To the design office,

We farm rice and cane on contract and run our own carriers, sprayers and drill rigs in flooded fields. Wheeled machines bog down, so we want a bare rubber track undercarriage, with two driven tracks and an open frame between them. Our workshop will clamp or weld bodies on top. We need 300 a year.

Body and load together come to 1,630 kg, and the complete machine may weigh 2,400 kg. Ground pressure must stay under 17 kPa. It should do 4 km/h, turn on the spot on dry ground when laden, and stay put on a 30 degree bank with the engine stopped or a hose burst. Each side gets 55 l/min of oil at 125 bar, 150 at peaks, through G1/2 hoses. A 25 bar line with G1/4 ends is there if you want it.

To fit our trailers and keep bodies low, it may be at most 3,250 mm long, 2,000 wide and 550 high. We need 200 mm of clearance between the tracks.

It will work in mud and water, from -20 to 50 °C. Stones up to 35 mm get carried round inside the tracks and must not break anything. We pay for every repair, so a fitter with hand tools should be able to change a bottom roller in two hours. Our stores already carry wear parts for rice harvesters.

We aim to pay about 5,000 euros each, tracks and drive included. We understand that you cut, bend, weld, turn, mill and grind in house, and buy from foundries, forges, plastics moulders, extruders, heat treaters and platers.

# The design

**What the ground and the turn ask for**

The full machine weighs 2,400 x 9.81 = 23.5 kN. Three cases govern. In a turn on the spot, the ground resists sideways. On broken ground, one roller may carry a whole side, 11.8 kN. When a stone or packed mud stretches a track, the force runs through idler, frame and drive.

I start from the track. A rice harvester track 400 wide, with 67 links of 90, is a stock item rated for about this gross mass, so it needs no mould and suits the customer's stores. Over 2.0 m of contact it gives 23.5 / (2 x 0.4 x 2.0) = 14.7 kPa. A 300 track would be cheaper. The end wheels and ramps take about 950 mm of the length, so at the 3,250 limit it has 2.3 m on the ground and still gives 17.1 kPa. It loses.

With 400 tracks on 1,400 centres the width is 1,800. At a friction of 0.8, each sprocket's share of the turn is 0.8 x 23.5 kN x 2.0 / (4 x 1.4) = 6.7 kN. Nine teeth at 90 pitch make a pitch radius of 129, so that is about 870 N m before track losses.

**Turning the sprockets without a gearbox**

A fast motor with a planetary reducer would do it, but it adds gears, oil and another seal for the customer to maintain. At 4 km/h the sprocket turns at only 82 rpm, which an orbital motor does directly. A 500 cm3 motor gives 875 N m at 125 bar, with nothing left for losses. I take 630 cm3: 630 x 12.5 x 0.88 / 2π = 1,100 N m, and 1,320 at 150 bar. It needs 0.63 x 82 = 52 l/min of the 55 supplied. The price aim decides this layout as much as the torque does.

Holding on 30 degrees takes 5.9 kN a side, or 760 N m. The motor has a spring-applied brake of 900 N m, released by the 25 bar line. A stopped pump or a burst brake hose therefore brakes the machine. When a G1/2 hose bursts, that line must be emptied too.

The motor's spline enters a socket in a separate 42CrMo4 drive shaft, so track pull never reaches the motor's own bearings. Two 30210 taper bearings stand back to back in a ductile iron housing. Their pressure centres are about 54 apart, and the outer one is about 44 from the tooth plane. The outer bearing thus sees 1.8 times the sprocket load: 49 kN at the 27 kN worst case below, against a static rating near 90 kN. The sprocket sits on a 1 in 10 taper. With its M30 nut at 700 N m, friction carries more than 2,000 N m, and the key is a reserve.

**Keeping the track on, and low**

Each side has a hot-finished S355 beam, 120 x 80 x 8. With a whole side resting on one roller midway between the crossbeams, bending is 11.8 kN x 2,020 / 4 = 6.0 kN m, or roughly 70 MPa. The crossbeams are 90 x 90 x 6. Half the payload at the middle of one gives 8 kN x 1,400 / 4 = 2.8 kN m, about 57 MPa. Turning racks the ladder, so gussets 100 x 200 brace each corner near the top and bottom of the crossbeam. I estimate local peaks near 200 MPa there, still to be tested.

Nine bottom rollers a side stand 250 apart. Each has two forged C45 wheels of 160 that straddle the track's horns, on a shaft turning in a sand-cast housing. Two sealed 6206 bearings hold 22.4 kN static against 11.8, a factor of 1.9. Outside them sit cassette mud seals. The same shaft serves as the idler's fixed axle, which saves a part number in both stores. A flat guide bar runs between the horns and catches the track where it bows between rollers.

The upper run needs support. Rollers standing wholly above the beam would raise the track by about 37 mm. I use a spool with a narrow waist instead. Its 120 mm rims hang down on both sides of the beam, 12 clear, and the top of the track stays at 490.

**Tension that gives way to a stone**

Driving in reverse pulls both runs at the idler. At 8.5 kN each, with the lower one about 15 degrees off line, that makes 16.8 kN. A rigid screw would hold this but break something when a stone comes round. A grease cylinder adds seals that fail in mud. I use an M24 screw with a coil spring of 400 N/mm, held at 43 mm of compression, or 17 kN. That is only just enough to stay still at rated torque. It gives 25 mm more, and stops at 27 kN. Eight working coils of 24 mm wire, 125 across, have that rate and see about 690 MPa at the stop. The spring is then 300 long, and would close up only at about 240.

A 35 mm stone on the idler lengthens the track's path by about 30 mm, and 25 mm of recoil frees about 49. A spring of 500 N/mm would reach 27 kN after only 20 mm. At peak torque in reverse 14 of those would be left, which free about 27, too little for the stone. The screw also draws the idler back 75 for changing tracks and out 30 for wear.

Inside the beam, the nuts would be out of reach, so screw and spring lie 115 outboard of its centre. The price is a couple of 27 kN x 115 = 3.1 kN m on the fork. Its 90 x 50 x 6 tube slides in the beam on acetal pads, in two rings 400 apart, so each ring takes 7.8 kN sideways. The idler runs on two NJ206 roller bearings, 36 kN static each. Ball bearings of that size would hold 22.4 kN together, less than the spring's stop.

**Making 300 a year**

Plates are laser or plasma cut, and beams are sawn from stock section. That needs no tooling, and the frame is welded in a jig. Housings, idlers and top rollers are sand cast in ductile iron, because 600 to 5,400 pieces a year pay for patterns but not for permanent dies. Shafts are turned, with ground seats. The sprocket is cast in 42CrMo4 with its teeth, then hardened. Motors, tracks, bearings, seals, screws and nuts are bought. The recoil spring needs a spring maker.

**Hoses, assembly and repair**

There is no wiring. Two G1/2 ports point up from each motor. The G1/4 brake ports lie under the track's inboard edge.

The frame is welded and painted first. Bottom rollers go on, then guide bars, top rollers, drive housings, sprockets and motors. The forks slide in and the idlers hang in their open slots. With the forks fully back, each track is hooked over its sprocket and levered over the idler.

**Against the brief**

- Payload 1,630 kg: the bearings and beams carry it by the sums above, except a roller bearing with a stone under one wheel (see below), but with this payload the tracks stand 3% over their rating (next line). Tracks and welded corners to be tested.
- Gross 2,400 kg: missed at full payload. I budgeted 765 kg for the chassis, but the pieces add up to about 840, so the machine comes to some 2,475 kg. Holding 2,400 leaves about 1,560 kg of payload. At least 75 kg must come out of the beams, plates and roller wheels, with their stresses worked out again; failing that, would the buyer take the smaller payload?
- Ground pressure: met as a mean with the load centred, 15.2 kPa of the 17 allowed even at 2,475 kg. A body set off centre raises it at one end, past 17 once the machine's centre of mass is about 40 mm fore or aft of mid-contact, so each body's place must be worked out.
- Speed: to be tested. 82 rpm takes 52 l/min, which leaves 3 a side for the motor's leakage.
- Turning on the spot: about 895 N m before losses at 2,475 kg, against 1,100; to be tested.
- Holding on 30 degrees: met by the brakes with the engine stopped, 780 N m at 2,475 kg against 900. Missed after a burst G1/2 hose, when the machine could run away unless the customer's valves drain the brakes. Each motor needs a counterbalance valve, and a valve that drains its brake when drive pressure is lost; their room and price have to be worked out, and the case then tested.
- Size: met, 2,950 x 1,800 x 490 within 3,250 x 2,000 x 550, and 2,980 long with the idlers right out.
- Clearance: met, 220 under the motors and 235 under the crossbeams, against 200.
- Bodies on top: they clamp or weld to the crossbeams, whose tops lie at 325. The tracks reach 490, so a body wider than the 1,000 between them needs feet over 165 high.
- Stones: met at the idler at rated torque, 49 mm freed where 30 are needed. At peak torque in reverse 17 mm of recoil are left, which free about 33 mm, but a spring 5% soft would leave 15 and free only 29.5. Its order must therefore demand at least 17 kN at 325 long. Missed at a bottom roller in the worst case. A stone under one bottom wheel with a whole side on it puts 17 kN on the nearer bearing, rated 11.2 static, and would mark it. The cheap, common bearing must give way to the idler's NJ206, 36 static in the same size. That one costs more and needs greasing, and its side thrust in a turn has to be worked out. Stones in the sprocket's gullets are to be tested. Missed under the guide bar, which stands only 21 above the cores: it must be split into short lengths between the rollers, each bent up at both ends and sprung to rise by at least 14, and then tested.
- Mud, water and temperature: seals to be tested.
- Roller change in two hours: to be tested. The roller hangs on two bolts, but first the track has to be slackened or taken off, and the guide bar, with its sixteen bolts, removed. Rollers, idlers and sprockets are our own make, so the customer's stores must add them.
- Price: not costed, which must be done before release. Direct drive, the stock track, stock sections and the shared shaft serve it.

Two more weak spots remain. The screw's offset loads the backstop weld, which I estimate near 200 MPa at the spring's stop; its fatigue has yet to be worked out, before release. And at peak torque in reverse the idler sees about 20 kN, so the spring gives some 8 mm. That slackens the track by about 16, and a test must show that it doesn't jump a tooth.

The model that follows still lacks four changes. The motor valves, roller bearings and split guide hold up its release; so do the costing, the backstop weld's fatigue sum and, unless the buyer takes 1,560 kg, the weight.

design.py (build123d, millimetres) builds the pieces and their assembly, and ends with product, the parts list, where each made piece names the folder of its shop programs. Its other words: bodies: what moves as one, the first standing still; joins: how the copies of a body hold; joints: a tree, each at 0 in the pose drawn; stops: copies that meet at the end of a range; couples: gears, screws, belts and cables; rolls: how it runs on the floor; springs: their two ends; order: each copy with the way it comes from, and how far; show: about six seconds of the product at work; along: threaded on before the wire is fixed; carries: the load of its use; yearly: how many are made in a year; spec: the ratings, loads, sizes and flows of such a product; drives: what moves each axis; tools: tool points with their payload. Part 1 of 2:

FILE: design.py
"""Rubber track undercarriage, 2950 x 1800 x 490, for a gross mass of 2400 kg."""
import math

from build123d import *


# ---------------------------------------------------------------- Layout
# x across, y along the tracks (idlers at -y, sprockets at +y), z up.
# Round pieces are built about their own z, which points outboard from the middle of a track.
LENGTH, WIDTH, HEIGHT = 2950, 1800, 490
AXIS_Z, CROSS_Z = 270, 280  # of idlers, sprockets and side beams; of the crossbeams
IDLER_Y, SPROCKET_Y = -1285, 1298
CROSSBEAM_YS = (-1000, 1020)
ROLLERS, ROLLER_STEP, ROLLER_MID = 9, 250, 15
TOP_ROLLER_YS = (-420, 450)
WHEEL_D, TOP_D, IDLER_D, TEETH = 160, 120, 260, 9
GROSS_KG, OWN_KG = 2400, 765
DRAFT, STOCK, LEAD_IN = 1.5, 3, 1  # of the sand castings; the usual chamfer

# ---------------------------------------------------------------- Track 400 x 90 x 67
# Heights are taken from the cords, positive towards the tread.
TRACK_W, PITCH, LINKS, LINK_GRAMS = 400, 90, 67, 1950
PATH_H, TREAD_H, LUG_H, HORN_H = -18, 7, 48, -47  # roller path, tread floor, lug tips, horn tips
CHANNEL_W = 48  # sprocket and idler run in it, on the bare cores
BELT_HALF = [(CHANNEL_W / 2, 0), (CHANNEL_W / 2 + 2, PATH_H), (98, PATH_H), (160, -10), (162, -7.5), (TRACK_W / 2, -6),
             (TRACK_W / 2, 4), (182, 4), (178, 2), (156, 2), (142, TREAD_H)]
LONG_LUG, SHORT_LUG = (398, 358), (296, 220)  # across the track, at the foot and at the tip
LUG_ROOT, LUG_TIP, LUG_FOOT = 42, 12, -3  # along the track; the foot lies inside the belt
NOTCH = [(LUG_FOOT, 26, 62), (LUG_H, 50, 76)]  # scoops out the flanks beside a blister: height, width, length
BLISTER = [(1, 44, 68), (17, 30, 50)]  # over each sprocket pocket
POCKET = [(-10, 38, 76), (12, 26, 48)]
SLIT = (4, 26)  # lets mud out of the pocket
WING_PAD_X, WING_PAD = 118, [(-9, 44, 60), (-19, 26, 42)]  # rubber over the ends of the cores
FIRST_LUGS = (64, 116)  # from the idler's top to a long lug, left and right
SPLICE = 50  # the link at which the loop is closed
SINK = 1  # the rollers press this far into the rubber
BELLY_Y, BELLY_R = -1110, 150  # the stiff, slack belt lies on the floor ahead of the first roller, and curves up from there
SEAT_H, BAR_W, BAR_FLAT = -11, 24, 14  # the bar of a core
HORN_GAP, HORN_SPAN, HORN_TIP, HORN_W, HORN_TIP_W = 39, 82, (23, 35), 28, 18

# ---------------------------------------------------------------- Frame
CROSS_SIDE, CROSS_WALL, CROSS_R = 90, 6, 12
VENT_D, VENT_X = 6, 560  # drains under the crossbeams
BEAM_W, BEAM_H, BEAM_WALL, BEAM_R = 80, 120, 8, 12  # hot-finished, EN 10210
BEAM_START, BEAM_END = -1055, 1140
DRAIN_D, DRAIN_Y = 8, 1112  # under the closed end of a side beam
CAP_T, CAP_LAND = 8, 5
GUSSET, CORNER_GUSSET = (70, 120), (100, 200)  # across and along the track
GUSSET_T, GUSSET_NOSE, GUSSET_RELIEF, RIB_Z = 8, 12, 12, 29  # they stand in pairs, near a crossbeam's top and bottom
PAD_L, PAD_W, PAD_T, FOOT_BOLT = 140, 60, 15, 56
BRACKET_T, BRACKET_R, BRACKET_TAIL, BRACKET_NECK = 20, 84, 90, 70
POST_T, POST_W, POST_R, POST_Z, POST_PLAY = 10, 120, 12, 265, 0.5
STOP_Y, STOP_T, STOP_W, STOP_H, STOP_HOLE = -660, 20, 110, 110, 26
STOP_RIB_Z, STOP_RIB_LAP = 250, 25  # the backstop's lower gusset stands on the beam's wall, the upper one laps its top
GUIDE_W, GUIDE_T, GUIDE_TOP, GUIDE_OVER, GUIDE_TOE, GUIDE_ANGLE, GUIDE_R = 30, 15, 95, 20, 35, 30, 30
HANGER_T, HANGER_W, HANGER_FOOT, HANGER_BOLT, HANGER_BOLT_Z, HANGER_EDGE = 12, 74, 44, 18, 180, 20  # a hanger's top stands clear of its lug's weld
BOLT_D, BOLT_PITCH, BOLT_HOLE, FOOT_BOLT_L, HANGER_BOLT_L, SCREW_L = 12, 1.75, 13.5, 30, 25, 40  # M12 throughout, set with thread lock

# ---------------------------------------------------------------- Bottom roller and idler
BEARING = (30, 62, 16)  # 6206-2RS in the rollers, NJ206 in the idlers; clearance C4, since both rings are pressed
NJ_RACE, NJ_RIB, NJ_ROLLER = 37.5, 41, 10  # diameters on the inner ring of an NJ206; the length of its rollers
SEAL = (40, 62, 16)  # cassette
SEAL_DEPTH, SEAL_SHEET, SEAL_FLANGE, SEAL_LEAD = 11, 1.5, 3, (2, 0.7)  # a cassette goes in up to its flange; the 20 degree cone that leads it on
RUNNER_PRESS = 0.06  # a cassette's runner grips its seat
CLIP_GROOVE, CLIP_SLOT, CLIP_T = 65, 2.15, 2  # DIN 472 62 x 2
COLLAR_D, COLLAR_Z, SEAT_D, SEAT_R, HUB_Z, BOSS_Z, SHAFT_Z = 40, 26, 25, 1, 72, 55, 101
HEX_FLATS, HEX_L, HEX_PILOT, HEX_MOUTH = 10.1, 10, (10.2, 14), 12.5  # for a key of 10, which holds a shaft while its nuts are turned
NUT_D, NUT_PITCH, WASHER_T, SEAT_END, RUN_OUT = 20, 2.5, 3, 69, 1.5  # M20; the run-out in pitches
SLIP, PRESS, BORE_PRESS = 0.04, 0.015, 0.03  # off the shaft where a hub slides on; bearing seats are m5 and N7
BOSS_R, NECK_W, FOOT_T, FOOT_STEP, CAST_R = 40, 64, 17, 41, 6
NIPPLE_D, NIPPLE_PITCH, NIPPLE_Z, NIPPLE_TAP = 8, 1, 18, 10  # M8 x 1
NIPPLE_THREAD, NIPPLE_FLATS, NIPPLE_BODY, NIPPLE_HEAD = 5.5, 9, 3, 6.5
RIM_Z, RIM_T, WEB_T, HUB_D, HUB_W, FORGE_STOCK = 44, 7, 8, 44, 12, 1.5
IDLER_W, IDLER_RIM, IDLER_WEB, IDLER_HOLES, IDLER_HOLE_D, IDLER_HOLE_R = 32, 16, 14, 6, 36, 73

# ---------------------------------------------------------------- Top roller
TOP_BEARING = (25, 52, 15)  # 6205
TOP_SEAL = (35, 52, 7)
TOP_RIM_Z, TOP_Z_END, TOP_SEAT_Z, TOP_WAIST, TOP_BORE, TOP_RECESS, TOP_POST_Z = 52, 90, 65, 44, 30, (42, 1.5), 98
TOP_NECK_D, TOP_NECK_L, TOP_FLATS = 26, 9, 21  # the flats lie in the post's slot, and hold the axle while its nut is turned
TOP_WEB, TOP_HUB_D, TOP_PRESS, TOP_SLIP, TOP_PLAY = 12, 66, 0.02, 0.01, 0.3  # its seats are M7; the axle, which stands still, is g6
TOP_GROOVE, TOP_SLOT, TOP_AXLE_END = 23.9, 1.3, 85  # DIN 471 25 x 1.2

# ---------------------------------------------------------------- Tensioner
SLIDE_BACK, SLIDE_OUT, RECOIL = 75, 30, 25  # by the screw, both ways; against the spring, which lets a stone of 35 go round the idler even at peak torque
SLIDER_W, SLIDER_H, SLIDER_WALL, SLIDER_R, SLIDER_L = 50, 90, 6, 9, 560
SLIDE_PAD_D, SLIDE_PAD_PEG, SLIDE_PAD_PRESS, SLIDE_PLAY = 32, (16, 5.5), 0.1, 0.6  # the play is what is left between pads and beam, in all
SLIDE_PAD_ZS, SLIDE_PAD_Y = (130, 530), 19  # two rings of pads, from the yoke; on each side, two pads lie above each other
FORK_T, CHEEK_H, CHEEK_NOSE, CHEEK_TIP, CHEEK_SLOT = 12, 100, 30, 64, 25.4
YOKE_T, YOKE_IN, YOKE_LOW, YOKE_EDGE, YOKE_R, YOKE_HOLE, PLATE_R = 20, 82, 62, 2, 30, 35, 6
ROD_X, ROD_Z, ROD_D, ROD_PITCH, ROD_L, ROD_NOSE = 115, 295, 24, 3, 610, 40  # M24; its nose stands ahead of the yoke
ROD_WASHER_T, ROD_NUT_H = 4, 21.5
SPRING_D, SPRING_WIRE, SPRING_COILS, SPRING_FREE, SPRING_L = 125, 24, 8, 368, 325
SPRING_GUIDE_D, SPRING_NECK_D, SPRING_BORE, SPRING_SEAT_T = 65, 34, 25, 15

# ---------------------------------------------------------------- Drive
MOTOR_Z, MOTOR_L, MOTOR_D = -128, 290, 100  # from its flange face inboard
PORT_BLOCK = [(-198, -238, 56), (-238, -286, 66)]  # two steps, each with a port: from, to, height above the axis
PORT_W, PORT_THREAD, PORT_DEPTH = 56, (20.955, 1.814, 14), 17  # G1/2: diameter, pitch, length of a plug
MOTOR_SEAMS, MOTOR_STUD = (-112, -120, -192), (16, 6, 74)  # gerotor and plates; tie bolts' heads and circle
MOTOR_FLANGE, MOTOR_SPIGOT, MOTOR_PCD = (144, 16, 18), (125, 6), 160
BRAKE_D, BRAKE_ZS, BRAKE_NM = 130, (-42, -50), 900  # the motor's brake lies behind its flange, and holds the gross mass on 35 degrees
BRAKE_PORT, BRAKE_BOSS_D, BRAKE_THREAD = (70, -29), 22, (13.157, 1.337, 12)  # G1/4, one on each side
MOTOR_SPLINES, MOTOR_SPLINE, MOTOR_SHAFT_L = 8, (32, 38, 6), 56  # ISO 14, 8 x 32 x 38 x 6
MOTOR_JOURNAL = (55, 44)
ORING, ORING_ROOM = (125, 2), (130.6, 1.5)  # round the motor's spigot; its recess squeezes it by a quarter
MOTOR_CC, MOTOR_BAR, MOTOR_PEAK_BAR, MOTOR_YIELD, KM_H = 630, 125, 150, 0.88, 4
TAPER = (50, 90, 21.75)  # 30210
TAPER_B, TAPER_CW, TAPER_CORNER, TAPER_ROLLER, TAPER_N = 20, 17, 1.5, 9.4, 20  # widths of its rings; its rollers
TAPER_ANGLE, TAPER_LEAN, TAPER_APEX, TAPER_S = 16, 14.12, -128, 143.5  # outer raceway, rollers' axes, where the cones meet, from there to a roller
DRIVE_SEAL = (70, 90, 16)  # cassette
CUP_ZS, SHOULDER_D, COLLAR_END, SPACER = (-78.75, -63.75), 82, -24, (50.2, 58)
DRIVE_BODY_D, DRIVE_FLANGE_T, MOTOR_FLANGE_D, DRIVE_FLANGE_D, DRIVE_PCD, DRIVE_NIPPLE_Z = 106, 22, 186, 160, 134, -114
LOCK_NUT, LOCK_OVER = (70, 14, 1.5), 3  # M50 x 1.5: outside, height, pitch; the thread stands out of its insert
SOCKET_L, SOCKET_ROOM, SOCKET_PLAY = 46, (39, 6), 0.06  # the play lets the motor's shaft lie a little out of line
CONE_D, CONE_SLOPE, CONE_END, CONE_R, CONE_PRESS = 55, 0.1, 38, 1.5, 0.05  # the sprocket's seat, a taper of 1 in 10 as in DIN 1448
KEY, KEY_Z, KEY_FLOOR, KEY_ROOM = (14, 9, 45), 9, 20, 0.4  # DIN 6885 A; its middle; its floor, from the axis
HUB_ZS, SPROCKET_HUB_D, END_PLATE, DRIVE_END = (-22, 40), 86, (31, 72, 12), 93
CASTLE_D, CASTLE_PITCH, CASTLE_FLATS, CASTLE_HS, CASTLE_CROWN, CASTLE_SLOT = 30, 3.5, 46, (24, 33), 42, 7  # DIN 935 M30
SPLIT_HOLE, SPLIT_D, SPLIT_L, SPLIT_EYE, SPLIT_SUNK, SPLIT_OPEN = 6.3, 5.8, 63, (11.5, 12.6), 2, 60  # ISO 1234 6.3 x 63, driven into the slot up to its eye
TOOTH_W, TOOTH_TIP_W, TOOTH_TIP, GULLET, GULLET_R, TOOTH_R = 32, 24, 137, (29, 52), 10, 5
SPROCKET_RIM_R, SPROCKET_WEB, SPROCKET_HOLE_D, SPROCKET_HOLE_R = 102, 16, 28, 73

# ---------------------------------------------------------------- Worked out from the above
GAUGE = WIDTH - TRACK_W
CROSS_L = GAUGE - BEAM_W
ROLLER_YS = [ROLLER_MID + (k - ROLLERS // 2) * ROLLER_STEP for k in range(ROLLERS)]
HANGER_YS = [y + ROLLER_STEP / 2 for y in ROLLER_YS[:-1]]
ROLLER_Z = LUG_H - PATH_H + WHEEL_D / 2 - SINK
TOP_Z = HEIGHT - LUG_H + PATH_H - TOP_D / 2 + SINK
PITCH_R = TEETH * PITCH / 2 / math.pi
BEAM_BOTTOM = AXIS_Z - BEAM_H / 2
FOOT_H = BEAM_BOTTOM - PAD_T - ROLLER_Z
RING_Z = COLLAR_Z + BEARING[2]  # outer faces of a roller's bearings
CLIP_Z = COLLAR_Z - CLIP_SLOT  # inner walls of the circlips' grooves
WHEEL_Z = HUB_Z - HUB_W / 2  # the middle of a wheel, and of a cheek of the idler's fork
RIM_W = 2 * (WHEEL_Z - RIM_Z)
SLEEVE_L = HUB_Z - HUB_W - RING_Z
POST_FLOOR, POST_REACH = POST_Z - TOP_Z, TOP_POST_Z - BEAM_W / 2
YOKE_Y = BEAM_START - SLIDE_BACK  # the yoke's back face
CHEEK_L = YOKE_Y - YOKE_T - IDLER_Y
ROD_UP = ROD_Z - AXIS_Z
SLIDE_PAD_T = (BEAM_W - 2 * BEAM_WALL - SLIDER_W - SLIDE_PLAY) / 2
BRACKET_L = SPROCKET_Y - CROSSBEAM_YS[1] - CROSS_SIDE / 2
SPIGOT_Z = -BEAM_W / 2 - BRACKET_T  # the drive housing seats here
LOCK_NUT_Z = CUP_ZS[0] - TAPER[2] - LOCK_NUT[1]
DRIVE_START = LOCK_NUT_Z - LOCK_OVER
NOSE_Z = COLLAR_END - DRIVE_SEAL[2] + SEAL_DEPTH
SPACER_L = CUP_ZS[1] - CUP_ZS[0] + 2 * (TAPER[2] - TAPER_B)
CASTLE_Z = HUB_ZS[1] + END_PLATE[2]
SPLIT_Z = CASTLE_Z + CASTLE_HS[0] + CASTLE_SLOT / 2
RATED, PEAK = (round(MOTOR_CC * bar * MOTOR_YIELD / 20 / math.pi, -1) for bar in (MOTOR_BAR, MOTOR_PEAK_BAR))  # N m
SPEED = round(math.degrees(KM_H / 3.6 * 1000 / PITCH_R))  # degrees a second
# What the cords go round, from the idler over the top to the last roller and the belly: y, z, radius at the cords.
# The loop is 0.3% longer than its 67 links of 90, which are spread evenly over it
LOOP = [(IDLER_Y, AXIS_Z, IDLER_D / 2 - SEAT_H), *[(y, TOP_Z, TOP_D / 2 - PATH_H - SINK) for y in TOP_ROLLER_YS],
        (SPROCKET_Y, AXIS_Z, PITCH_R), (ROLLER_YS[-1], ROLLER_Z, WHEEL_D / 2 - PATH_H - SINK), (BELLY_Y, LUG_H + BELLY_R, BELLY_R)]
UP, DOWN = (Align.CENTER, Align.CENTER, Align.MIN), (Align.CENTER, Align.CENTER, Align.MAX)
SIDES = (-1, 1)


# ================================================================ Sketches that several pieces use
def mirrored(half):
    """A closed outline from its right half."""
    return [*half, *[(-a, *rest) for a, *rest in reversed(half) if a]]


def both_ends(half):
    """A closed half section (r, z) from the part of it above z = 0."""
    return [*half, *[(r, -z, *rest) for r, z, *rest in reversed(half) if z]]


def outline(points, plane=Plane.XY):
    """A closed outline; a third number rounds that corner."""
    with BuildSketch(plane) as sketch:
        Polygon(*[p[:2] for p in points], align=None)
        for a, b, radius in [p for p in points if len(p) > 2]:
            fillet(sketch.vertices().sort_by_distance((a, b))[0], radius)
    return sketch.sketch


def polar(radius, degrees):
    return radius * math.cos(math.radians(degrees)), radius * math.sin(math.radians(degrees))


def rise(length, degrees=DRAFT):
    return length * math.tan(math.radians(degrees))


def tube(width, height, wall, radius):
    """The section of a rectangular hollow section."""
    with BuildSketch() as sketch:
        RectangleRounded(width, height, radius)
        RectangleRounded(width - 2 * wall, height - 2 * wall, radius - wall, mode=Mode.SUBTRACT)
    return sketch.sketch


# ================================================================ Track
def run_of(k):
    """The straight run from wheel k to the next: the angle of its outward normal from +y, and its length."""
    (y0, z0, r0), (y1, z1, r1) = LOOP[k % len(LOOP)], LOOP[(k + 1) % len(LOOP)]
    far = math.hypot(y1 - y0, z1 - z0)
    return math.atan2(z1 - z0, y1 - y0) + math.acos((r0 - r1) / far), math.sqrt(far**2 - (r0 - r1) ** 2)


def wrap_of(k):
    """The angle by which the track wraps wheel k."""
    return (run_of(k - 1)[0] - run_of(k)[0]) % math.tau


def on_wheel(k, angle, ahead=0):
    """A place on the cords: x across, y along the run, z towards the tread."""
    y, z, r = LOOP[k % len(LOOP)]
    return Pos(0, y, z) * Rot(math.degrees(angle) - 90, 0, 0) * Pos(0, ahead, r)


def on_track(link, first_lug):
    """The place of a link, counted from the splice; half numbers lie between two cores."""
    around = sum(run_of(k)[1] + wrap_of(k) * LOOP[k][2] for k in range(len(LOOP)))
    s = (first_lug + (link + SPLICE) * around / LINKS) % around
    for k in range(len(LOOP)):
        angle, length = run_of(k)
        if s <= length:
            return on_wheel(k, angle, s)
        radius = LOOP[(k + 1) % len(LOOP)][2]
        if s - length <= wrap_of(k + 1) * radius:
            return on_wheel(k + 1, angle - (s - length) / radius)
        s -= length + wrap_of(k + 1) * radius


def band(section):
    """That section (x, height) carried once round the loop."""
    with BuildPart() as loop:
        for k, (y, z, _) in enumerate(LOOP):
            angle, length = run_of(k)
            cut = outline(section, Plane(on_wheel(k, angle) * Rot(90, 0, 0)))
            extrude(cut, amount=length, dir=(0, math.sin(angle), -math.cos(angle)))
            revolve(cut, Axis((0, y, z), (1, 0, 0)), math.degrees(wrap_of(k)))
    return loop.part


def frustum(rows):
    """A block with sloping sides between two rows of height, width and length."""
    with BuildPart() as block:
        extrude(outline(mirrored([(width / 2, height) for height, width, _ in rows]), Plane.XZ), amount=PITCH, both=True)
        extrude(outline(mirrored([(length / 2, height) for height, _, length in rows]), Plane.YZ), amount=TRACK_W, both=True, mode=Mode.INTERSECT)
    return block.part


def lug(foot, tip):
    with BuildPart() as part:
        add(frustum([(LUG_FOOT, foot, LUG_ROOT), (LUG_H, tip, LUG_TIP)]))
        with Locations((0, PITCH / 2), (0, -PITCH / 2)):
            add(frustum(NOTCH), mode=Mode.SUBTRACT)
    return part.part


def links(first_lug, between=0):
    return [on_track(k + between, first_lug) for k in range(LINKS)]


def track_core():
    """What stands out of the rubber of a forged core: two guide horns, and between them the bar that the sprocket drives."""
    inner, root = HORN_GAP / 2, PATH_H + 2
    with BuildPart() as core:
        extrude(outline([(inner, 1), (inner, PATH_H), (HORN_TIP[0], HORN_H), (HORN_TIP[1], HORN_H), (HORN_SPAN / 2, root), (HORN_SPAN / 2, 1)], Plane.XZ), amount=HORN_W, both=True)
        extrude(outline(mirrored([(HORN_TIP_W / 2, HORN_H), (HORN_W / 2, root), (HORN_W / 2, 1)]), Plane.YZ), amount=HORN_SPAN, both=True, mode=Mode.INTERSECT)
        mirror(about=Plane.YZ)
        extrude(outline(mirrored([(BAR_FLAT / 2, SEAT_H), (BAR_W / 2, SEAT_H / 2), (BAR_W / 2, 2)]), Plane.YZ), amount=inner + 1, both=True)
    return core.part


def rubber_track(first_lug):
    """Long and short lugs take turns; two short ones meet at the splice. The cords and the wings of the cores lie inside the rubber."""
    cores, gaps = links(first_lug), links(first_lug, 0.5)
    with BuildPart() as pocket:
        add(frustum(POCKET))
        with Locations((0, 0, POCKET[1][0])):
            Box(*SLIT, POCKET[1][0])
    long_lug, short_lug, blister, wing_pad, core = lug(*LONG_LUG), lug(*SHORT_LUG), frustum(BLISTER), frustum(WING_PAD), track_core()
    with BuildPart() as track:
        add(band(mirrored(BELT_HALF)))
        add([*[place * short_lug for place in cores[::2]], *[place * long_lug for place in cores[1::2]], *[place * blister for place in gaps],
             *[place * Pos(side * WING_PAD_X, 0, 0) * wing_pad for place in cores for side in SIDES]])
        add([place * pocket.part for place in gaps], mode=Mode.SUBTRACT)
        add([place * core for place in cores])
    return track.part


def make_left_track():
    return rubber_track(FIRST_LUGS[0])


def make_right_track():
    return rubber_track(FIRST_LUGS[1])


# ================================================================ Frame
def make_side_beam():
    """Bought with its inner seam removed, since the fork's pads slide in it; y points down."""
    with BuildPart() as beam:
        extrude(tube(BEAM_W, BEAM_H, BEAM_WALL, BEAM_R), amount=BEAM_END - BEAM_START)
        with Locations(Plane((0, BEAM_H / 2, DRAIN_Y - BEAM_START), z_dir=(0, 1, 0))):
            Hole(DRAIN_D / 2, 2 * BEAM_WALL)
    return beam.part


def make_crossbeam():
    with BuildPart() as beam:
        extrude(tube(CROSS_SIDE, CROSS_SIDE, CROSS_WALL, CROSS_R), amount=CROSS_L / 2, both=True)
        with Locations(Plane.XZ.offset(CROSS_SIDE / 2)):
            with Locations((0, VENT_X), (0, -VENT_X)):
                Hole(VENT_D / 2, 2 * CROSS_WALL)
    return beam.part


def make_beam_cap():
    with BuildPart() as cap:
        with BuildSketch():
            RectangleRounded(BEAM_W - 2 * CAP_LAND, BEAM_H - 2 * CAP_LAND, BEAM_R - CAP_LAND)
        extrude(amount=CAP_T)
    return cap.part


def gusset_outline(across_track, along_track):
    """Its corner is cut off to clear the weld that it stands over."""
    return outline([(GUSSET_RELIEF, 0), (across_track, 0), (across_track, GUSSET_NOSE), (GUSSET_NOSE, along_track), (0, along_track), (0, GUSSET_RELIEF)])


def make_gusset():
    """Braces a drive bracket."""
    with BuildPart() as gusset:
        extrude(gusset_outline(*GUSSET), amount=GUSSET_T / 2, both=True)
    return gusset.part


def make_corner_gusset():
    """Leads the moment of a skid turn, or of the tension screw, into a side beam near its top and bottom walls."""
    with BuildPart() as gusset:
        extrude(gusset_outline(*CORNER_GUSSET), amount=GUSSET_T / 2, both=True)
    return gusset.part


def make_roller_pad():
    with BuildPart() as pad:
        Box(PAD_L, PAD_W, PAD_T, align=UP)
        with GridLocations(2 * FOOT_BOLT, 0, 2, 1):
            Hole(BOLT_D / 2)
    return pad.part


def bracket_outline():
    with BuildSketch() as sketch:
        Circle(BRACKET_R)
        add(outline([(x, y) for y, x in mirrored([(BRACKET_TAIL / 2, -BRACKET_L), (BRACKET_TAIL / 2, BRACKET_NECK - BRACKET_L),
                                                  (polar(BRACKET_R, 105)[1], polar(BRACKET_R, 105)[0])])]))
    return sketch.sketch


def make_drive_bracket():
    with BuildPart() as bracket:
        extrude(bracket_outline(), amount=BRACKET_T / 2, both=True)
        Hole(DRIVE_BODY_D / 2)
        with PolarLocations(DRIVE_PCD / 2, 4, 45):
            Hole(BOLT_HOLE / 2)
    return bracket.part


def post_face(bottom):
    """The upright of a post, down to that height, with an open slot for the flats of the axle's neck."""
    top, corner = POST_W / 3, POST_W / 4
    with BuildSketch() as slot:
        with Locations((0, top + POST_PLAY / 2)):
            SlotCenterToCenter(2 * top, TOP_NECK_D + POST_PLAY, rotation=90)
        Rectangle(TOP_FLATS + POST_PLAY, 2 * POST_W, mode=Mode.INTERSECT)
    with BuildSketch() as face:
        add(outline(mirrored([(POST_W / 2, bottom), (POST_W / 2, top - corner), (POST_W / 2 - corner, top)])))
        add(slot.sketch, mode=Mode.SUBTRACT)
    return face.sketch


def make_top_roller_post():
    """Bent from plate; the origin is on the roller's axis, in the face that the axle seats on."""
    under = POST_FLOOR - POST_T
    with BuildPart() as post:
        extrude(outline([(POST_W, 0), (POST_FLOOR, 0, POST_R), (POST_FLOOR, POST_REACH), (under, POST_REACH), (under, -POST_T, POST_R + POST_T), (POST_W, -POST_T)], Plane.YZ),
                amount=POST_W / 2, both=True)
        extrude(post_face(under), amount=POST_REACH, both=True, mode=Mode.INTERSECT)
    return post.part


def make_backstop():
    """The origin is on the tension screw's axis."""
    with BuildPart() as stop:
        with Locations((BEAM_W / 2 + STOP_W / 2 - ROD_X, 0)):
            Box(STOP_W, STOP_H, STOP_T, align=UP)
        Hole(STOP_HOLE / 2)
    return stop.part


def make_guide_lug():
    with BuildPart() as plate:
        extrude(outline(mirrored([(HANGER_W / 2, -HANGER_EDGE, PLATE_R), (HANGER_W / 2, BEAM_BOTTOM - HANGER_BOLT_Z)])), amount=HANGER_T / 2, both=True)
        with GridLocations(2 * HANGER_BOLT, 0, 2, 1):
            Hole(BOLT_D / 2)
    return plate.part


def make_guide_hanger():
    with BuildPart() as plate:
        extrude(outline(mirrored([(HANGER_FOOT / 2, GUIDE_TOP - HANGER_BOLT_Z), (HANGER_W / 2, -HANGER_EDGE), (HANGER_W / 2, HANGER_EDGE, PLATE_R)])),
                amount=HANGER_T / 2, both=True)
        with GridLocations(2 * HANGER_BOLT, 0, 2, 1):
            Hole(BOLT_HOLE / 2)
    return plate.part


GUIDE_L = HANGER_YS[-1] - HANGER_YS[0] + 2 * GUIDE_OVER  # between its two bends


def make_guide_bar():
    """Runs between the horns, under the roller housings, and keeps the track on in a turn. Both ends are bent up."""
    with BuildPart() as bar:
        with BuildLine(Plane.XY) as path:
            Line((0, 0), (GUIDE_L / 2, 0))
            bend = JernArc((GUIDE_L / 2, 0), (1, 0), GUIDE_R, GUIDE_ANGLE)
            PolarLine(bend @ 1, GUIDE_TOE, GUIDE_ANGLE)
        with BuildSketch(Plane.YZ):
            Rectangle(GUIDE_T, GUIDE_W)
        sweep(path=path.line)
        mirror(about=Plane.YZ)
    return bar.part


# ================================================================ Bottom roller
# The bore of a roller housing and of the idler, from one end to the middle: lead-in, and the groove of the circlip on which the bearing stops
HUB_R = (BEARING[1] - BORE_PRESS) / 2
HUB_BORE = [(HUB_R + LEAD_IN / 3, BOSS_Z), (HUB_R, BOSS_Z - LEAD_IN), (HUB_R, COLLAR_Z), (CLIP_GROOVE / 2, COLLAR_Z), (CLIP_GROOVE / 2, CLIP_Z), (HUB_R, CLIP_Z)]


def hub_cut():
    """All that the lathe takes from a hub: both end faces and the bore."""
    return outline(both_ends([(0, BOSS_Z + 2 * STOCK), (BOSS_R + STOCK, BOSS_Z + 2 * STOCK), (BOSS_R + STOCK, BOSS_Z), *HUB_BORE][::-1]), Plane.XZ)


def roller_housing_casting():
    """Parted at the middle of the boss; y points up, to the foot."""
    top, under = FOOT_H + STOCK, FOOT_H - FOOT_T - STOCK + 0.5
    with BuildPart() as casting:
        extrude(outline(mirrored([(NECK_W / 2, BOSS_R / 4), (NECK_W / 2, under, CAST_R), (PAD_L / 2, under, CAST_R / 2), (PAD_L / 2, top)])), amount=PAD_W / 2, taper=DRAFT)
        Cone(BOSS_R, BOSS_R - rise(BOSS_Z + STOCK), BOSS_Z + STOCK, align=UP)
        fillet([edge for edge in casting.edges(Select.NEW) if edge.center().Z > 1], CAST_R / 2)
        mirror(about=Plane.XY)
    return casting.part


def make_roller_housing():
    with BuildPart() as housing:
        add(roller_housing_casting())
        revolve(hub_cut(), Axis.Z, mode=Mode.SUBTRACT)
        split(bisect_by=Plane.ZX.offset(FOOT_H), keep=Keep.BOTTOM)
        with Locations(*[(side * (FOOT_STEP + PAD_L / 4), FOOT_H - FOOT_T - STOCK) for side in SIDES]):
            Box(PAD_L / 2, 2 * STOCK, 2 * PAD_W, mode=Mode.SUBTRACT)  # seats of the bolts
        with Locations(*[Plane((side * FOOT_BOLT, FOOT_H, 0), z_dir=(0, 1, 0)) for side in SIDES]):
            Hole(BOLT_HOLE / 2, 2 * FOOT_T)
    return housing.part


def threaded_end(shoulder, end, d=NUT_D, pitch=NUT_PITCH):
    """Run-out, thread and chamfer, from a shoulder to the end of a shaft."""
    return [(d / 2, shoulder), (d / 2, end - math.copysign(0.8 * pitch, end - shoulder)), (d / 2 - 0.8 * pitch, end)]


def stepped(d, z, way=1):
    """The chamfered end of a seat."""
    return [(d / 2, z - way * LEAD_IN), (d / 2 - LEAD_IN, z)]


def seal_seat(d, z):
    """The end of a seat on which a cassette seal is pushed."""
    return [(d / 2, z - SEAL_LEAD[0]), (d / 2 - SEAL_LEAD[1], z)]


SHAFT_THREAD = SEAT_END + RUN_OUT * NUT_PITCH
SHAFT_HALF = [(COLLAR_D / 2, COLLAR_Z), ((BEARING[0] + PRESS) / 2, COLLAR_Z), *stepped(BEARING[0] + PRESS, RING_Z - 0.5), ((SEAT_D - SLIP) / 2, RING_Z - 0.5, SEAT_R),
              *stepped(SEAT_D - SLIP, SEAT_END), *threaded_end(SEAT_END, SHAFT_Z)]


def make_roller_shaft():
    """Turns with the wheels of a bottom roller; in the idler it stands still. The mouths of its two sockets are also its centres."""
    with BuildPart() as shaft:
        revolve(outline([*SHAFT_HALF, (0, SHAFT_Z), (0, 0), (COLLAR_D / 2, 0)], Plane.XZ), Axis.Z)
        with Locations((0, 0, SHAFT_Z)):
            CounterSinkHole(HEX_PILOT[0] / 2, HEX_MOUTH / 2, HEX_PILOT[1], 60)
        with BuildSketch(Plane.XY.offset(SHAFT_Z)):
            RegularPolygon(HEX_FLATS / 2, 6, major_radius=False)
        extrude(amount=-HEX_L, mode=Mode.SUBTRACT)
        mirror(about=Plane.XY)
    return shaft.part


SLEEVE_RIM = seal_seat(SEAL[0], SLEEVE_L)
SLEEVE_MOUTH = [(SEAT_D / 2 + SEAT_R, SLEEVE_L), (SEAT_D / 2, SLEEVE_L - SEAT_R)]


def make_seal_sleeve():
    """Lies between a bearing and a wheel, or a cheek of the fork; the seal's runner sits on it. Both ends are alike."""
    end = [*SLEEVE_RIM, *SLEEVE_MOUTH]
    with BuildPart() as sleeve:
        revolve(outline([*end, *[(r, SLEEVE_L - z) for r, z in reversed(end)]], Plane.XZ), Axis.Z)
    return sleeve.part


def wheel_forging():
    """Parted in the middle of its web; both sides are alike."""
    tread, inner, side, web = WHEEL_D / 2 + FORGE_STOCK, WHEEL_D / 2 - RIM_T, RIM_W / 2, WEB_T / 2
    half = [(tread + rise(side, 5), 0), (tread, side, 2), (inner, side, 3), (inner - rise(side - web, 8), web, 6),
            (HUB_D / 2 + 5, web, 6), (HUB_D / 2, HUB_W / 2 + FORGE_STOCK, 3), (0, HUB_W / 2 + FORGE_STOCK)]
    with BuildPart() as forging:
        revolve(outline(both_ends(half), Plane.XZ), Axis.Z)
    return forging.part


WHEEL_BORE = [(SEAT_D / 2 + LEAD_IN / 2, HUB_W / 2), (SEAT_D / 2, (HUB_W - LEAD_IN) / 2)]


def make_roller_wheel():
    with BuildPart() as wheel:
        add(wheel_forging())
        # What the lathe leaves: tread, both faces of the hub, bore
        revolve(outline(both_ends([*stepped(WHEEL_D, RIM_W / 2), (WHEEL_D / 4, RIM_W / 2), (WHEEL_D / 4, HUB_W / 2), *WHEEL_BORE]), Plane.XZ), Axis.Z, mode=Mode.INTERSECT)
    return wheel.part


# ================================================================ Top roller
def top_roller_casting():
    """Half section of the spool as cast, upright; a ring core forms its waist, and both ends are dished."""
    end, web, rim, hub = TOP_Z_END + STOCK, TOP_RIM_Z + TOP_WEB, TOP_D / 2 - RIM_T, TOP_HUB_D / 2
    lean = rise(end - web, 2 * DRAFT)
    return both_ends([(TOP_WAIST / 2, TOP_RIM_Z, CAST_R), (TOP_D / 2 + STOCK, TOP_RIM_Z), (TOP_D / 2 + STOCK - lean, end), (rim, end), (rim - lean, web, CAST_R - 2),
                      (hub + lean, web, CAST_R - 2), (hub, end), (0, end)])


TOP_R = (TOP_BEARING[1] - TOP_PRESS) / 2
TOP_SEAT = [(TOP_R + LEAD_IN / 3, TOP_Z_END), (TOP_R, TOP_Z_END - LEAD_IN), (TOP_R, TOP_SEAT_Z),
            (TOP_RECESS[0] / 2, TOP_SEAT_Z), (TOP_RECESS[0] / 2, TOP_SEAT_Z - TOP_RECESS[1]), (TOP_BORE / 2, TOP_SEAT_Z - TOP_RECESS[1])]


def make_top_roller():
    with BuildPart() as spool:
        revolve(outline(top_roller_casting(), Plane.XZ), Axis.Z)
        revolve(outline(both_ends([*stepped(TOP_D, TOP_Z_END), *TOP_SEAT]), Plane.XZ), Axis.Z, mode=Mode.INTERSECT)
    return spool.part


TOP_RING_Z = TOP_SEAT_Z + TOP_BEARING[2]
TOP_CLIP_Z = TOP_RING_Z + TOP_PLAY
TOP_AXLE_D = TOP_BEARING[0] - TOP_SLIP
TOP_AXLE_START = -TOP_POST_Z - POST_T - WASHER_T - 26
TOP_NECK_Z = -TOP_POST_Z - TOP_NECK_L
TOP_THREAD = TOP_NECK_Z - RUN_OUT * NUT_PITCH
TOP_AXLE = [*threaded_end(TOP_NECK_Z, TOP_AXLE_START)[::-1], *stepped(TOP_NECK_D, TOP_NECK_Z, -1)[::-1], (TOP_NECK_D / 2, -TOP_POST_Z),
            (TOP_SEAL[0] / 2, -TOP_POST_Z), *seal_seat(TOP_SEAL[0], -TOP_RING_Z),
            (TOP_AXLE_D / 2, -TOP_RING_Z), (TOP_AXLE_D / 2, TOP_CLIP_Z), (TOP_GROOVE / 2, TOP_CLIP_Z), (TOP_GROOVE / 2, TOP_CLIP_Z + TOP_SLOT),
            (TOP_AXLE_D / 2, TOP_CLIP_Z + TOP_SLOT), *stepped(TOP_AXLE_D, TOP_AXLE_END)]


def make_top_roller_axle():
    with BuildPart() as axle:
        revolve(outline([(0, TOP_AXLE_START), *TOP_AXLE, (0, TOP_AXLE_END)], Plane.XZ), Axis.Z)
        with Locations(*[(side * TOP_FLATS, 0, -TOP_POST_Z) for side in SIDES]):
            Box(TOP_FLATS, TOP_NECK_D, TOP_NECK_L, align=DOWN, mode=Mode.SUBTRACT)
    return axle.part


# ================================================================ Idler and tensioner
def lightening_hole(diameter, web):
    """Cast through a web, with draft from the parting."""
    return outline(both_ends([(diameter / 2, 0), (diameter / 2 + rise(web, 5), web), (0, web)]), Plane.XZ)


def idler_casting():
    rim, end = IDLER_D / 2 - IDLER_RIM, BOSS_Z + STOCK
    half = [(IDLER_D / 2 + STOCK + rise(IDLER_W / 2), 0), (IDLER_D / 2 + STOCK, IDLER_W / 2), (rim + 1, IDLER_W / 2, CAST_R / 2), (rim, IDLER_WEB / 2, CAST_R - 1),
            (BOSS_R + rise(end), IDLER_WEB / 2, CAST_R), (BOSS_R, end), (0, end)]
    with BuildPart() as hole:
        revolve(lightening_hole(IDLER_HOLE_D, IDLER_WEB), Axis.Z)
    with BuildPart() as casting:
        revolve(outline(both_ends(half), Plane.XZ), Axis.Z)
        with PolarLocations(IDLER_HOLE_R, IDLER_HOLES):
            add(hole.part, mode=Mode.SUBTRACT)
    return casting.part


IDLER_NIPPLE = (BOSS_R + 1.3, 0, NIPPLE_Z)


def make_idler():
    with BuildPart() as idler:
        add(idler_casting())
        revolve(outline(both_ends([*stepped(IDLER_D, IDLER_W / 2), (IDLER_D / 2 - LEAD_IN, 2 * BOSS_Z), (0, 2 * BOSS_Z)]), Plane.XZ), Axis.Z, mode=Mode.INTERSECT)
        revolve(hub_cut(), Axis.Z, mode=Mode.SUBTRACT)
        with Locations(Plane(IDLER_NIPPLE, z_dir=(1, 0, 0))):
            Hole(NIPPLE_D / 2, BOSS_R / 2)
    return idler.part


SLIDE_PADS = [Plane((way * x, way * y + up, z), z_dir=(way * x, way * y, 0)) for z in SLIDE_PAD_ZS for way in SIDES
              for x, y, up in ((SLIDER_W / 2, 0, -SLIDE_PAD_Y), (SLIDER_W / 2, 0, SLIDE_PAD_Y), (0, SLIDER_H / 2, 0))]


def make_fork_tube():
    """Stands 7 clear of the beam all round, and slides on its pads."""
    with BuildPart() as slider:
        extrude(tube(SLIDER_W, SLIDER_H, SLIDER_WALL, SLIDER_R), amount=SLIDER_L)
        with Locations(*SLIDE_PADS):
            Hole(SLIDE_PAD_PEG[0] / 2, 2 * SLIDER_WALL)
    return slider.part


PEG_D = SLIDE_PAD_PEG[0] + SLIDE_PAD_PRESS
PEG = [*stepped(PEG_D, -SLIDE_PAD_PEG[1], -1)[::-1], (PEG_D / 2, 0), (SLIDE_PAD_D / 2, 0)]
SLIDE_PAD_RIM = [(SLIDE_PAD_D / 2, SLIDE_PAD_T - 2 * LEAD_IN), (SLIDE_PAD_D / 2 - 2 * LEAD_IN, SLIDE_PAD_T)]


def make_slide_pad():
    """Each set is faced to suit the measured bore of its beam, which takes up the tolerances of both tubes."""
    with BuildPart() as pad:
        revolve(outline([(0, -SLIDE_PAD_PEG[1]), *PEG, *SLIDE_PAD_RIM, (0, SLIDE_PAD_T)], Plane.XZ), Axis.Z)
    return pad.part


def make_fork_yoke():
    """y points up; the spring bears on its outboard wing, and the track's horns pass over its middle."""
    reach = SPRING_D / 2 + YOKE_EDGE
    with BuildPart() as yoke:
        extrude(outline([(-YOKE_IN, -YOKE_LOW, PLATE_R), (YOKE_IN, -YOKE_LOW, YOKE_R), (ROD_X + reach, ROD_UP - reach, YOKE_R),
                         (ROD_X + reach, ROD_UP + reach, YOKE_R), (YOKE_IN, ROD_UP + reach, YOKE_R), (BEAM_W / 2, YOKE_LOW, YOKE_R),
                         (-YOKE_IN, YOKE_LOW, PLATE_R)]), amount=YOKE_T / 2, both=True)
        with Locations((ROD_X, ROD_UP)):
            Hole(YOKE_HOLE / 2)
    return yoke.part


def make_fork_cheek():
    """The origin is on the idler's axis; the track pulls the axle to the end of the slot."""
    with BuildPart() as cheek:
        with BuildSketch() as side:
            add(outline([(x, y, *rest) for y, x, *rest in mirrored([(CHEEK_TIP / 2, -CHEEK_NOSE, PLATE_R), (CHEEK_H / 2, CHEEK_L)])]))
            with Locations(((SEAT_D - SLIP - CHEEK_SLOT) / 2 - CHEEK_NOSE, 0)):
                SlotCenterToCenter(2 * CHEEK_NOSE, CHEEK_SLOT, mode=Mode.SUBTRACT)
        extrude(amount=FORK_T / 2, both=True)
    return cheek.part


def make_recoil_spring():
    """Lets the idler give way to a stone or packed mud."""
    with BuildPart() as spring:
        Cylinder(SPRING_D / 2, SPRING_L, align=UP)
        Hole(SPRING_D / 2 - SPRING_WIRE)
    return spring.part


SPRING_NECK = [*stepped(SPRING_NECK_D, -YOKE_T, -1)[::-1], (SPRING_NECK_D / 2, RECOIL), *stepped(SPRING_GUIDE_D, RECOIL, -1)[::-1]]


def make_spring_guide():
    """Is clamped on the screw and sets the spring's length. The yoke slides on its neck, up to the shoulder."""
    with BuildPart() as guide:
        revolve(outline([(SPRING_BORE / 2, -YOKE_T), *SPRING_NECK, *stepped(SPRING_GUIDE_D, SPRING_L), (SPRING_BORE / 2, SPRING_L)], Plane.XZ), Axis.Z)
    return guide.part


def make_spring_seat():
    with BuildPart() as seat:
        Cylinder(SPRING_D / 2, SPRING_SEAT_T, align=UP)
        Hole(STOP_HOLE / 2)
    return seat.part


# ================================================================ Drive
def drive_housing_casting():
    """Half section as cast, upright; a ring core forms the waist. Stock lies on both ends, the spigot and its flange."""
    body, first, second = DRIVE_BODY_D / 2, MOTOR_Z + DRIVE_FLANGE_T, SPIGOT_Z - DRIVE_FLANGE_T
    lean, flange = rise(DRIVE_FLANGE_T + STOCK), DRIVE_FLANGE_D / 2 + STOCK
    return [(0, MOTOR_Z - STOCK), (MOTOR_FLANGE_D / 2 - lean, MOTOR_Z - STOCK), (MOTOR_FLANGE_D / 2, first), (body, first, CAST_R / 2),
            (body, second, CAST_R / 2), (flange, second), (flange - lean, SPIGOT_Z + STOCK), (body + STOCK + lean, SPIGOT_Z + STOCK, CAST_R / 2),
            (body + STOCK, NOSE_Z + STOCK), (0, NOSE_Z + STOCK)]


SPIGOT_D, CUP_R = DRIVE_BODY_D - 0.2, (TAPER[1] - BORE_PRESS) / 2
NOSE_OUTSIDE = [*stepped(DRIVE_FLANGE_D, SPIGOT_Z), (SPIGOT_D / 2, SPIGOT_Z), *stepped(SPIGOT_D, NOSE_Z)]
NOSE_BORE = [(CUP_R + LEAD_IN / 3, NOSE_Z), (CUP_R, NOSE_Z - LEAD_IN), (CUP_R, CUP_ZS[1]), (SHOULDER_D / 2, CUP_ZS[1])]
MOTOR_BORE = [(ORING_ROOM[0] / 2, MOTOR_Z), (ORING_ROOM[0] / 2, MOTOR_Z + ORING_ROOM[1]), (MOTOR_SPIGOT[0] / 2 + LEAD_IN / 3, MOTOR_Z + ORING_ROOM[1]),
              (MOTOR_SPIGOT[0] / 2, MOTOR_Z + ORING_ROOM[1] + LEAD_IN / 2), (MOTOR_SPIGOT[0] / 2, MOTOR_Z + MOTOR_SPIGOT[1] + 1),
              (CUP_R + LEAD_IN, MOTOR_Z + MOTOR_SPIGOT[1] + 1), (CUP_R, MOTOR_Z + MOTOR_SPIGOT[1] + 1 + LEAD_IN), (CUP_R, CUP_ZS[0]), (SHOULDER_D / 2, CUP_ZS[0])]


def make_drive_housing():
    """The motor's side has the spigot of 125 and four M12 on a circle of 160 of an orbital motor's square flange."""
    waist = (MOTOR_Z + SPIGOT_Z) / 2
    with BuildPart() as housing:
        revolve(outline(drive_housing_casting(), Plane.XZ), Axis.Z)
        revolve(outline([*MOTOR_BORE[::-1], (MOTOR_FLANGE_D, MOTOR_Z), (MOTOR_FLANGE_D, waist), (DRIVE_FLANGE_D / 2, waist), *NOSE_OUTSIDE, *NOSE_BORE], Plane.XZ),
                Axis.Z, mode=Mode.INTERSECT)
        for face, circle in ((MOTOR_Z, MOTOR_PCD), (SPIGOT_Z, DRIVE_PCD)):
            with Locations((0, 0, face)):
                with PolarLocations(circle / 2, 4, 45):
                    Hole(BOLT_D / 2, DRIVE_FLANGE_T + 2 * STOCK)
        with Locations(Plane((0, MOTOR_FLANGE_D / 2, DRIVE_NIPPLE_Z), z_dir=(0, 1, 0))):
            CounterBoreHole((NIPPLE_D - NIPPLE_PITCH) / 2, NIPPLE_D / 2, NIPPLE_TAP, MOTOR_FLANGE_D / 2)
    return housing.part


def motor_splines(play):
    """Corners of the motor's straight-sided spline; play is taken off all round."""
    root, tip, half, step = MOTOR_SPLINE[0] / 2 - play, MOTOR_SPLINE[1] / 2 - play, MOTOR_SPLINE[2] / 2 - play, 360 / MOTOR_SPLINES
    corners = [(root, -math.asin(half / root)), (tip, -math.asin(half / tip)), (tip, math.asin(half / tip)), (root, math.asin(half / root)), (root, math.radians(step / 2))]
    return [polar(r, step * k + math.degrees(a)) for k in range(MOTOR_SPLINES) for r, a in corners]


def on_cone(z, press=0):
    """A point (r, z) on the taper that carries the sprocket."""
    return (CONE_D + press - CONE_SLOPE * (z - HUB_ZS[0])) / 2, z


COLLAR_START = CUP_ZS[1] + TAPER[2]
LOCK_THREAD_END = LOCK_NUT_Z + LOCK_NUT[1] + 2
DRIVE_INBOARD = [*stepped(TAPER[0], DRIVE_START, -1)[::-1], (TAPER[0] / 2, LOCK_THREAD_END), ((TAPER[0] + PRESS) / 2, LOCK_THREAD_END + 1),
                 ((TAPER[0] + PRESS) / 2, COLLAR_START, LEAD_IN), *stepped(DRIVE_SEAL[0], COLLAR_START, -1)[::-1]]
DRIVE_OUTBOARD = [*seal_seat(DRIVE_SEAL[0], COLLAR_END), (*on_cone(COLLAR_END, CONE_PRESS), CONE_R), on_cone(CONE_END - LEAD_IN, CONE_PRESS),
                  (on_cone(CONE_END, CONE_PRESS)[0] - LEAD_IN, CONE_END), *threaded_end(CONE_END, DRIVE_END, CASTLE_D, CASTLE_PITCH)]
DRIVE_THREAD, SOCKET_R = CONE_END + RUN_OUT * CASTLE_PITCH, MOTOR_SPLINE[0] / 2 - 0.5
SOCKET_BORE = [(SOCKET_R + 4, DRIVE_START), (SOCKET_R, DRIVE_START + 4), (SOCKET_R, DRIVE_START + SOCKET_L)]
SOCKET_END = DRIVE_START + SOCKET_L + SOCKET_ROOM[1]
KEY_PLANE = Plane((KEY_FLOOR, 0, KEY_Z), x_dir=(0, 0, 1), z_dir=(1, 0, 0))


def make_drive_shaft():
    """Drawn on by its nut, the taper centres the sprocket and carries 2200 N m without play; the key is its reserve."""
    with BuildPart() as shaft:
        revolve(outline([(0, SOCKET_END), (SOCKET_ROOM[0] / 2, SOCKET_END), (SOCKET_ROOM[0] / 2, DRIVE_START + SOCKET_L),
                         *SOCKET_BORE[::-1], *DRIVE_INBOARD, *DRIVE_OUTBOARD, (0, DRIVE_END)], Plane.XZ), Axis.Z)
        extrude(outline(motor_splines(-SOCKET_PLAY), Plane.XY.offset(DRIVE_START)), amount=SOCKET_L, mode=Mode.SUBTRACT)
        with BuildSketch(KEY_PLANE):
            SlotOverall(KEY[2], KEY[0])
        extrude(amount=KEY[1], mode=Mode.SUBTRACT)
        with Locations(Plane((0, 0, SPLIT_Z), z_dir=(1, 0, 0))):
            Hole(SPLIT_HOLE / 2)
    return shaft.part


def make_bearing_spacer():
    """Stands between the two cones, so that the lock nut is tightened hard (250 N m). Its length is ground to suit each pair, for 0.03 to 0.08 of end play."""
    with BuildPart() as spacer:
        Cylinder(SPACER[1] / 2, SPACER_L, align=UP)
        Hole(SPACER[0] / 2)
        chamfer(spacer.edges().filter_by(GeomType.CIRCLE), LEAD_IN / 2)
    return spacer.part


def sprocket_casting():
    """The teeth are left as cast; a gullet lies on +x."""
    seat = PITCH_R + SEAT_H
    gullet = [(TOOTH_TIP, -GULLET[1] / 2, TOOTH_R), (seat, -GULLET[0] / 2, GULLET_R), (seat, GULLET[0] / 2, GULLET_R), (TOOTH_TIP, GULLET[1] / 2, TOOTH_R)]
    teeth = [(*polar(math.hypot(a, b), math.degrees(math.atan2(b, a)) + 360 * k / TEETH), radius) for k in range(TEETH) for a, b, radius in gullet]
    hub, ends = SPROCKET_HUB_D / 2, (HUB_ZS[0] - STOCK, HUB_ZS[1] + STOCK)
    faces = [[(0, end), (hub, end), (hub + rise(abs(end)), way * SPROCKET_WEB / 2, CAST_R), (SPROCKET_RIM_R, way * SPROCKET_WEB / 2, CAST_R - 2),
              (SPROCKET_RIM_R + 1, way * TOOTH_W / 2, CAST_R / 2), (seat + 4, way * TOOTH_W / 2), (TOOTH_TIP + 3, way * TOOTH_TIP_W / 2)] for way, end in zip(SIDES, ends)]
    with BuildPart() as hole:
        revolve(lightening_hole(SPROCKET_HOLE_D, SPROCKET_WEB), Axis.Z)
    with BuildPart() as casting:
        extrude(outline(teeth), amount=ends[1], taper=DRAFT)
        mirror(about=Plane.XY)
        revolve(outline([*faces[0], *faces[1][::-1]], Plane.XZ), Axis.Z, mode=Mode.INTERSECT)
        with PolarLocations(SPROCKET_HOLE_R, TEETH, 180 / TEETH):
            add(hole.part, mode=Mode.SUBTRACT)
    return casting.part

SPROCKET_BORE = [(CONE_D / 2 + LEAD_IN, HUB_ZS[0]), on_cone(HUB_ZS[0] + LEAD_IN), on_cone(HUB_ZS[1])]
KEYWAY_TOP = KEY_FLOOR + KEY[1] + KEY_ROOM


def make_sprocket():
    with BuildPart() as sprocket:
        add(sprocket_casting())
        revolve(outline([*SPROCKET_BORE, (2 * PITCH_R, HUB_ZS[1]), (2 * PITCH_R, HUB_ZS[0])], Plane.XZ), Axis.Z, mode=Mode.INTERSECT)
        with Locations((KEYWAY_TOP / 2, 0)):
            Box(KEYWAY_TOP, KEY[0] + SLIP, 2 * HUB_ZS[1], mode=Mode.SUBTRACT)
    return sprocket.part


def make_end_plate():
    """Spans the taper's end and bears on the sprocket's hub; its nut is tightened to 700 N m, and on to the next slot."""
    with BuildPart() as plate:
        Cylinder(END_PLATE[1] / 2, END_PLATE[2], align=UP)
        chamfer(plate.edges().filter_by(GeomType.CIRCLE), LEAD_IN)
        Hole(END_PLATE[0] / 2)
        chamfer(plate.edges().filter_by(GeomType.CIRCLE).group_by(SortBy.RADIUS)[0], LEAD_IN / 2)
    return plate.part


# ================================================================ Bought parts
PORTS = [(0, height, (start + end) / 2) for start, end, height in PORT_BLOCK]
PORT_PLANES = [Plane(port, z_dir=(0, 1, 0)) for port in PORTS]
BRAKE_PLANES = [Plane((way * BRAKE_PORT[0], 0, BRAKE_PORT[1]), z_dir=(way, 0, 0)) for way in SIDES]


def make_motor_case():
    """Orbital motor: flange, brake with its two release ports, bearing housing, gerotor, valve housing with its two ports, and the heads of four tie bolts."""
    with BuildPart() as case:
        with BuildSketch():
            RectangleRounded(MOTOR_FLANGE[0], MOTOR_FLANGE[0], MOTOR_FLANGE[2])
            with PolarLocations(MOTOR_PCD / 2, 4, 45):
                Circle(BOLT_HOLE / 2, mode=Mode.SUBTRACT)
        extrude(amount=-MOTOR_FLANGE[1])
        seams = [point for z in MOTOR_SEAMS for point in ((MOTOR_D / 2, z + 1), (MOTOR_D / 2 - 1, z), (MOTOR_D / 2, z - 1))]
        revolve(outline([(0, MOTOR_SPIGOT[1]), *stepped(MOTOR_SPIGOT[0] - SLIP, MOTOR_SPIGOT[1])[::-1], ((MOTOR_SPIGOT[0] - SLIP) / 2, -1), (BRAKE_D / 2, -1),
                         (BRAKE_D / 2, BRAKE_ZS[0], 3), (MOTOR_D / 2, BRAKE_ZS[1], 3), *seams, (MOTOR_D / 2, -MOTOR_L, 5), (0, -MOTOR_L)], Plane.XZ), Axis.Z)
        for start, end, height in PORT_BLOCK:
            with BuildSketch(Plane.ZX):
                with Locations(((start + end) / 2 + 1, 0)):
                    RectangleRounded(start - end + 2, PORT_W, PORT_W / 4)
            extrude(amount=height)
        with Locations(*PORT_PLANES):
            Hole(PORT_THREAD[0] / 2, PORT_DEPTH)
        with Locations(*BRAKE_PLANES):
            Cylinder(BRAKE_BOSS_D / 2, PORT_DEPTH, align=DOWN)
            Hole(BRAKE_THREAD[0] / 2, PORT_DEPTH)
        with BuildSketch(Plane.XY.offset(-MOTOR_L)):
            with PolarLocations(MOTOR_STUD[2] / 2, 4, 45):
                RegularPolygon(MOTOR_STUD[0] / 2, 6, major_radius=False)
        extrude(amount=-MOTOR_STUD[1])
        with Locations((0, 0, MOTOR_SPIGOT[1])):
            Hole(MOTOR_SPLINE[1] / 2 + SLIP, MOTOR_SHAFT_L)
        with Locations((0, 0, MOTOR_SPIGOT[1] - MOTOR_SHAFT_L)):
            Cylinder(MOTOR_JOURNAL[0] / 2 + SLIP, MOTOR_JOURNAL[1], align=UP, mode=Mode.SUBTRACT)
    return case.part


def make_motor_shaft():
    with BuildPart() as shaft:
        with Locations((0, 0, MOTOR_SPIGOT[1] + 3)):
            Cylinder(MOTOR_SPLINE[1] / 2, MOTOR_SHAFT_L + 3, align=DOWN)
        with Locations((0, 0, MOTOR_SPIGOT[1] - MOTOR_SHAFT_L)):
            Cylinder(MOTOR_JOURNAL[0] / 2, MOTOR_JOURNAL[1], align=UP)
        extrude(outline(motor_splines(SLIP)), amount=MOTOR_SHAFT_L)
    return shaft.part


def make_screw_plug(d, length, collar, height, flats):
    """DIN 908."""
    with BuildPart() as plug:
        Cylinder(d / 2, length, align=DOWN)
        Cylinder(collar / 2, height, align=UP)
        with BuildSketch(Plane.XY.offset(height)):
            RegularPolygon(flats / 2, 6, major_radius=False)
        extrude(amount=-7, mode=Mode.SUBTRACT)
    return plug.part


def make_inner_ring(bore, outside, width):
    with BuildPart() as ring:
        Cylinder(bore / 2 + 0.16 * (outside - bore), width, align=UP)
        Hole(bore / 2)
        chamfer(ring.edges().filter_by(GeomType.CIRCLE).group_by(SortBy.RADIUS)[0], 0.6)
    return ring.part


def make_outer_ring(bore, outside, width):
    inner, lip = bore / 2 + 0.16 * (outside - bore) + 0.03, outside / 2 - 0.12 * (outside - bore)
    with BuildPart() as ring:
        revolve(outline([(inner, 0.5), (lip, 0.5), (lip, 0), (outside / 2 - 0.6, 0), (outside / 2, 0.6), (outside / 2, width - 0.6), (outside / 2 - 0.6, width),
                         (lip, width), (lip, width - 0.5), (inner, width - 0.5)], Plane.XZ), Axis.Z)
    return ring.part


def make_idler_inner_ring():
    """NJ206; its one rib lies towards the cheek, and takes the thrust."""
    bore, _, width = BEARING
    rib = (width + NJ_ROLLER) / 2
    with BuildPart() as ring:
        revolve(outline([(bore / 2, 0.6), (bore / 2 + 0.6, 0), (NJ_RACE / 2, 0), (NJ_RACE / 2, rib), (NJ_RIB / 2, rib), (NJ_RIB / 2, width),
                         (bore / 2 + 0.6, width), (bore / 2, width - 0.6)], Plane.XZ), Axis.Z)
    return ring.part


def make_idler_outer_ring():
    _, outside, width = BEARING
    lip, end = outside / 2 - 5, NJ_ROLLER / 2 - 0.03
    half = [(NJ_RACE / 2 + 0.03, end), (lip, end), (lip, width / 2), (outside / 2 - 0.6, width / 2), (outside / 2, width / 2 - 0.6)]
    with BuildPart() as ring:
        revolve(outline([(r, z + width / 2) for r, z in both_ends(half)], Plane.XZ), Axis.Z)
    return ring.part


def make_taper_outer_ring():
    slope = math.tan(math.radians(TAPER_ANGLE))
    with BuildPart() as ring:
        Cylinder(TAPER[1] / 2, TAPER_CW, align=UP)
        fillet(ring.edges().filter_by(GeomType.CIRCLE).sort_by(Axis.Z)[0], TAPER_CORNER)
        Cone(0.04 - TAPER_APEX * slope, 0.04 + (TAPER_CW - TAPER_APEX) * slope, TAPER_CW, align=UP, mode=Mode.SUBTRACT)
    return ring.part
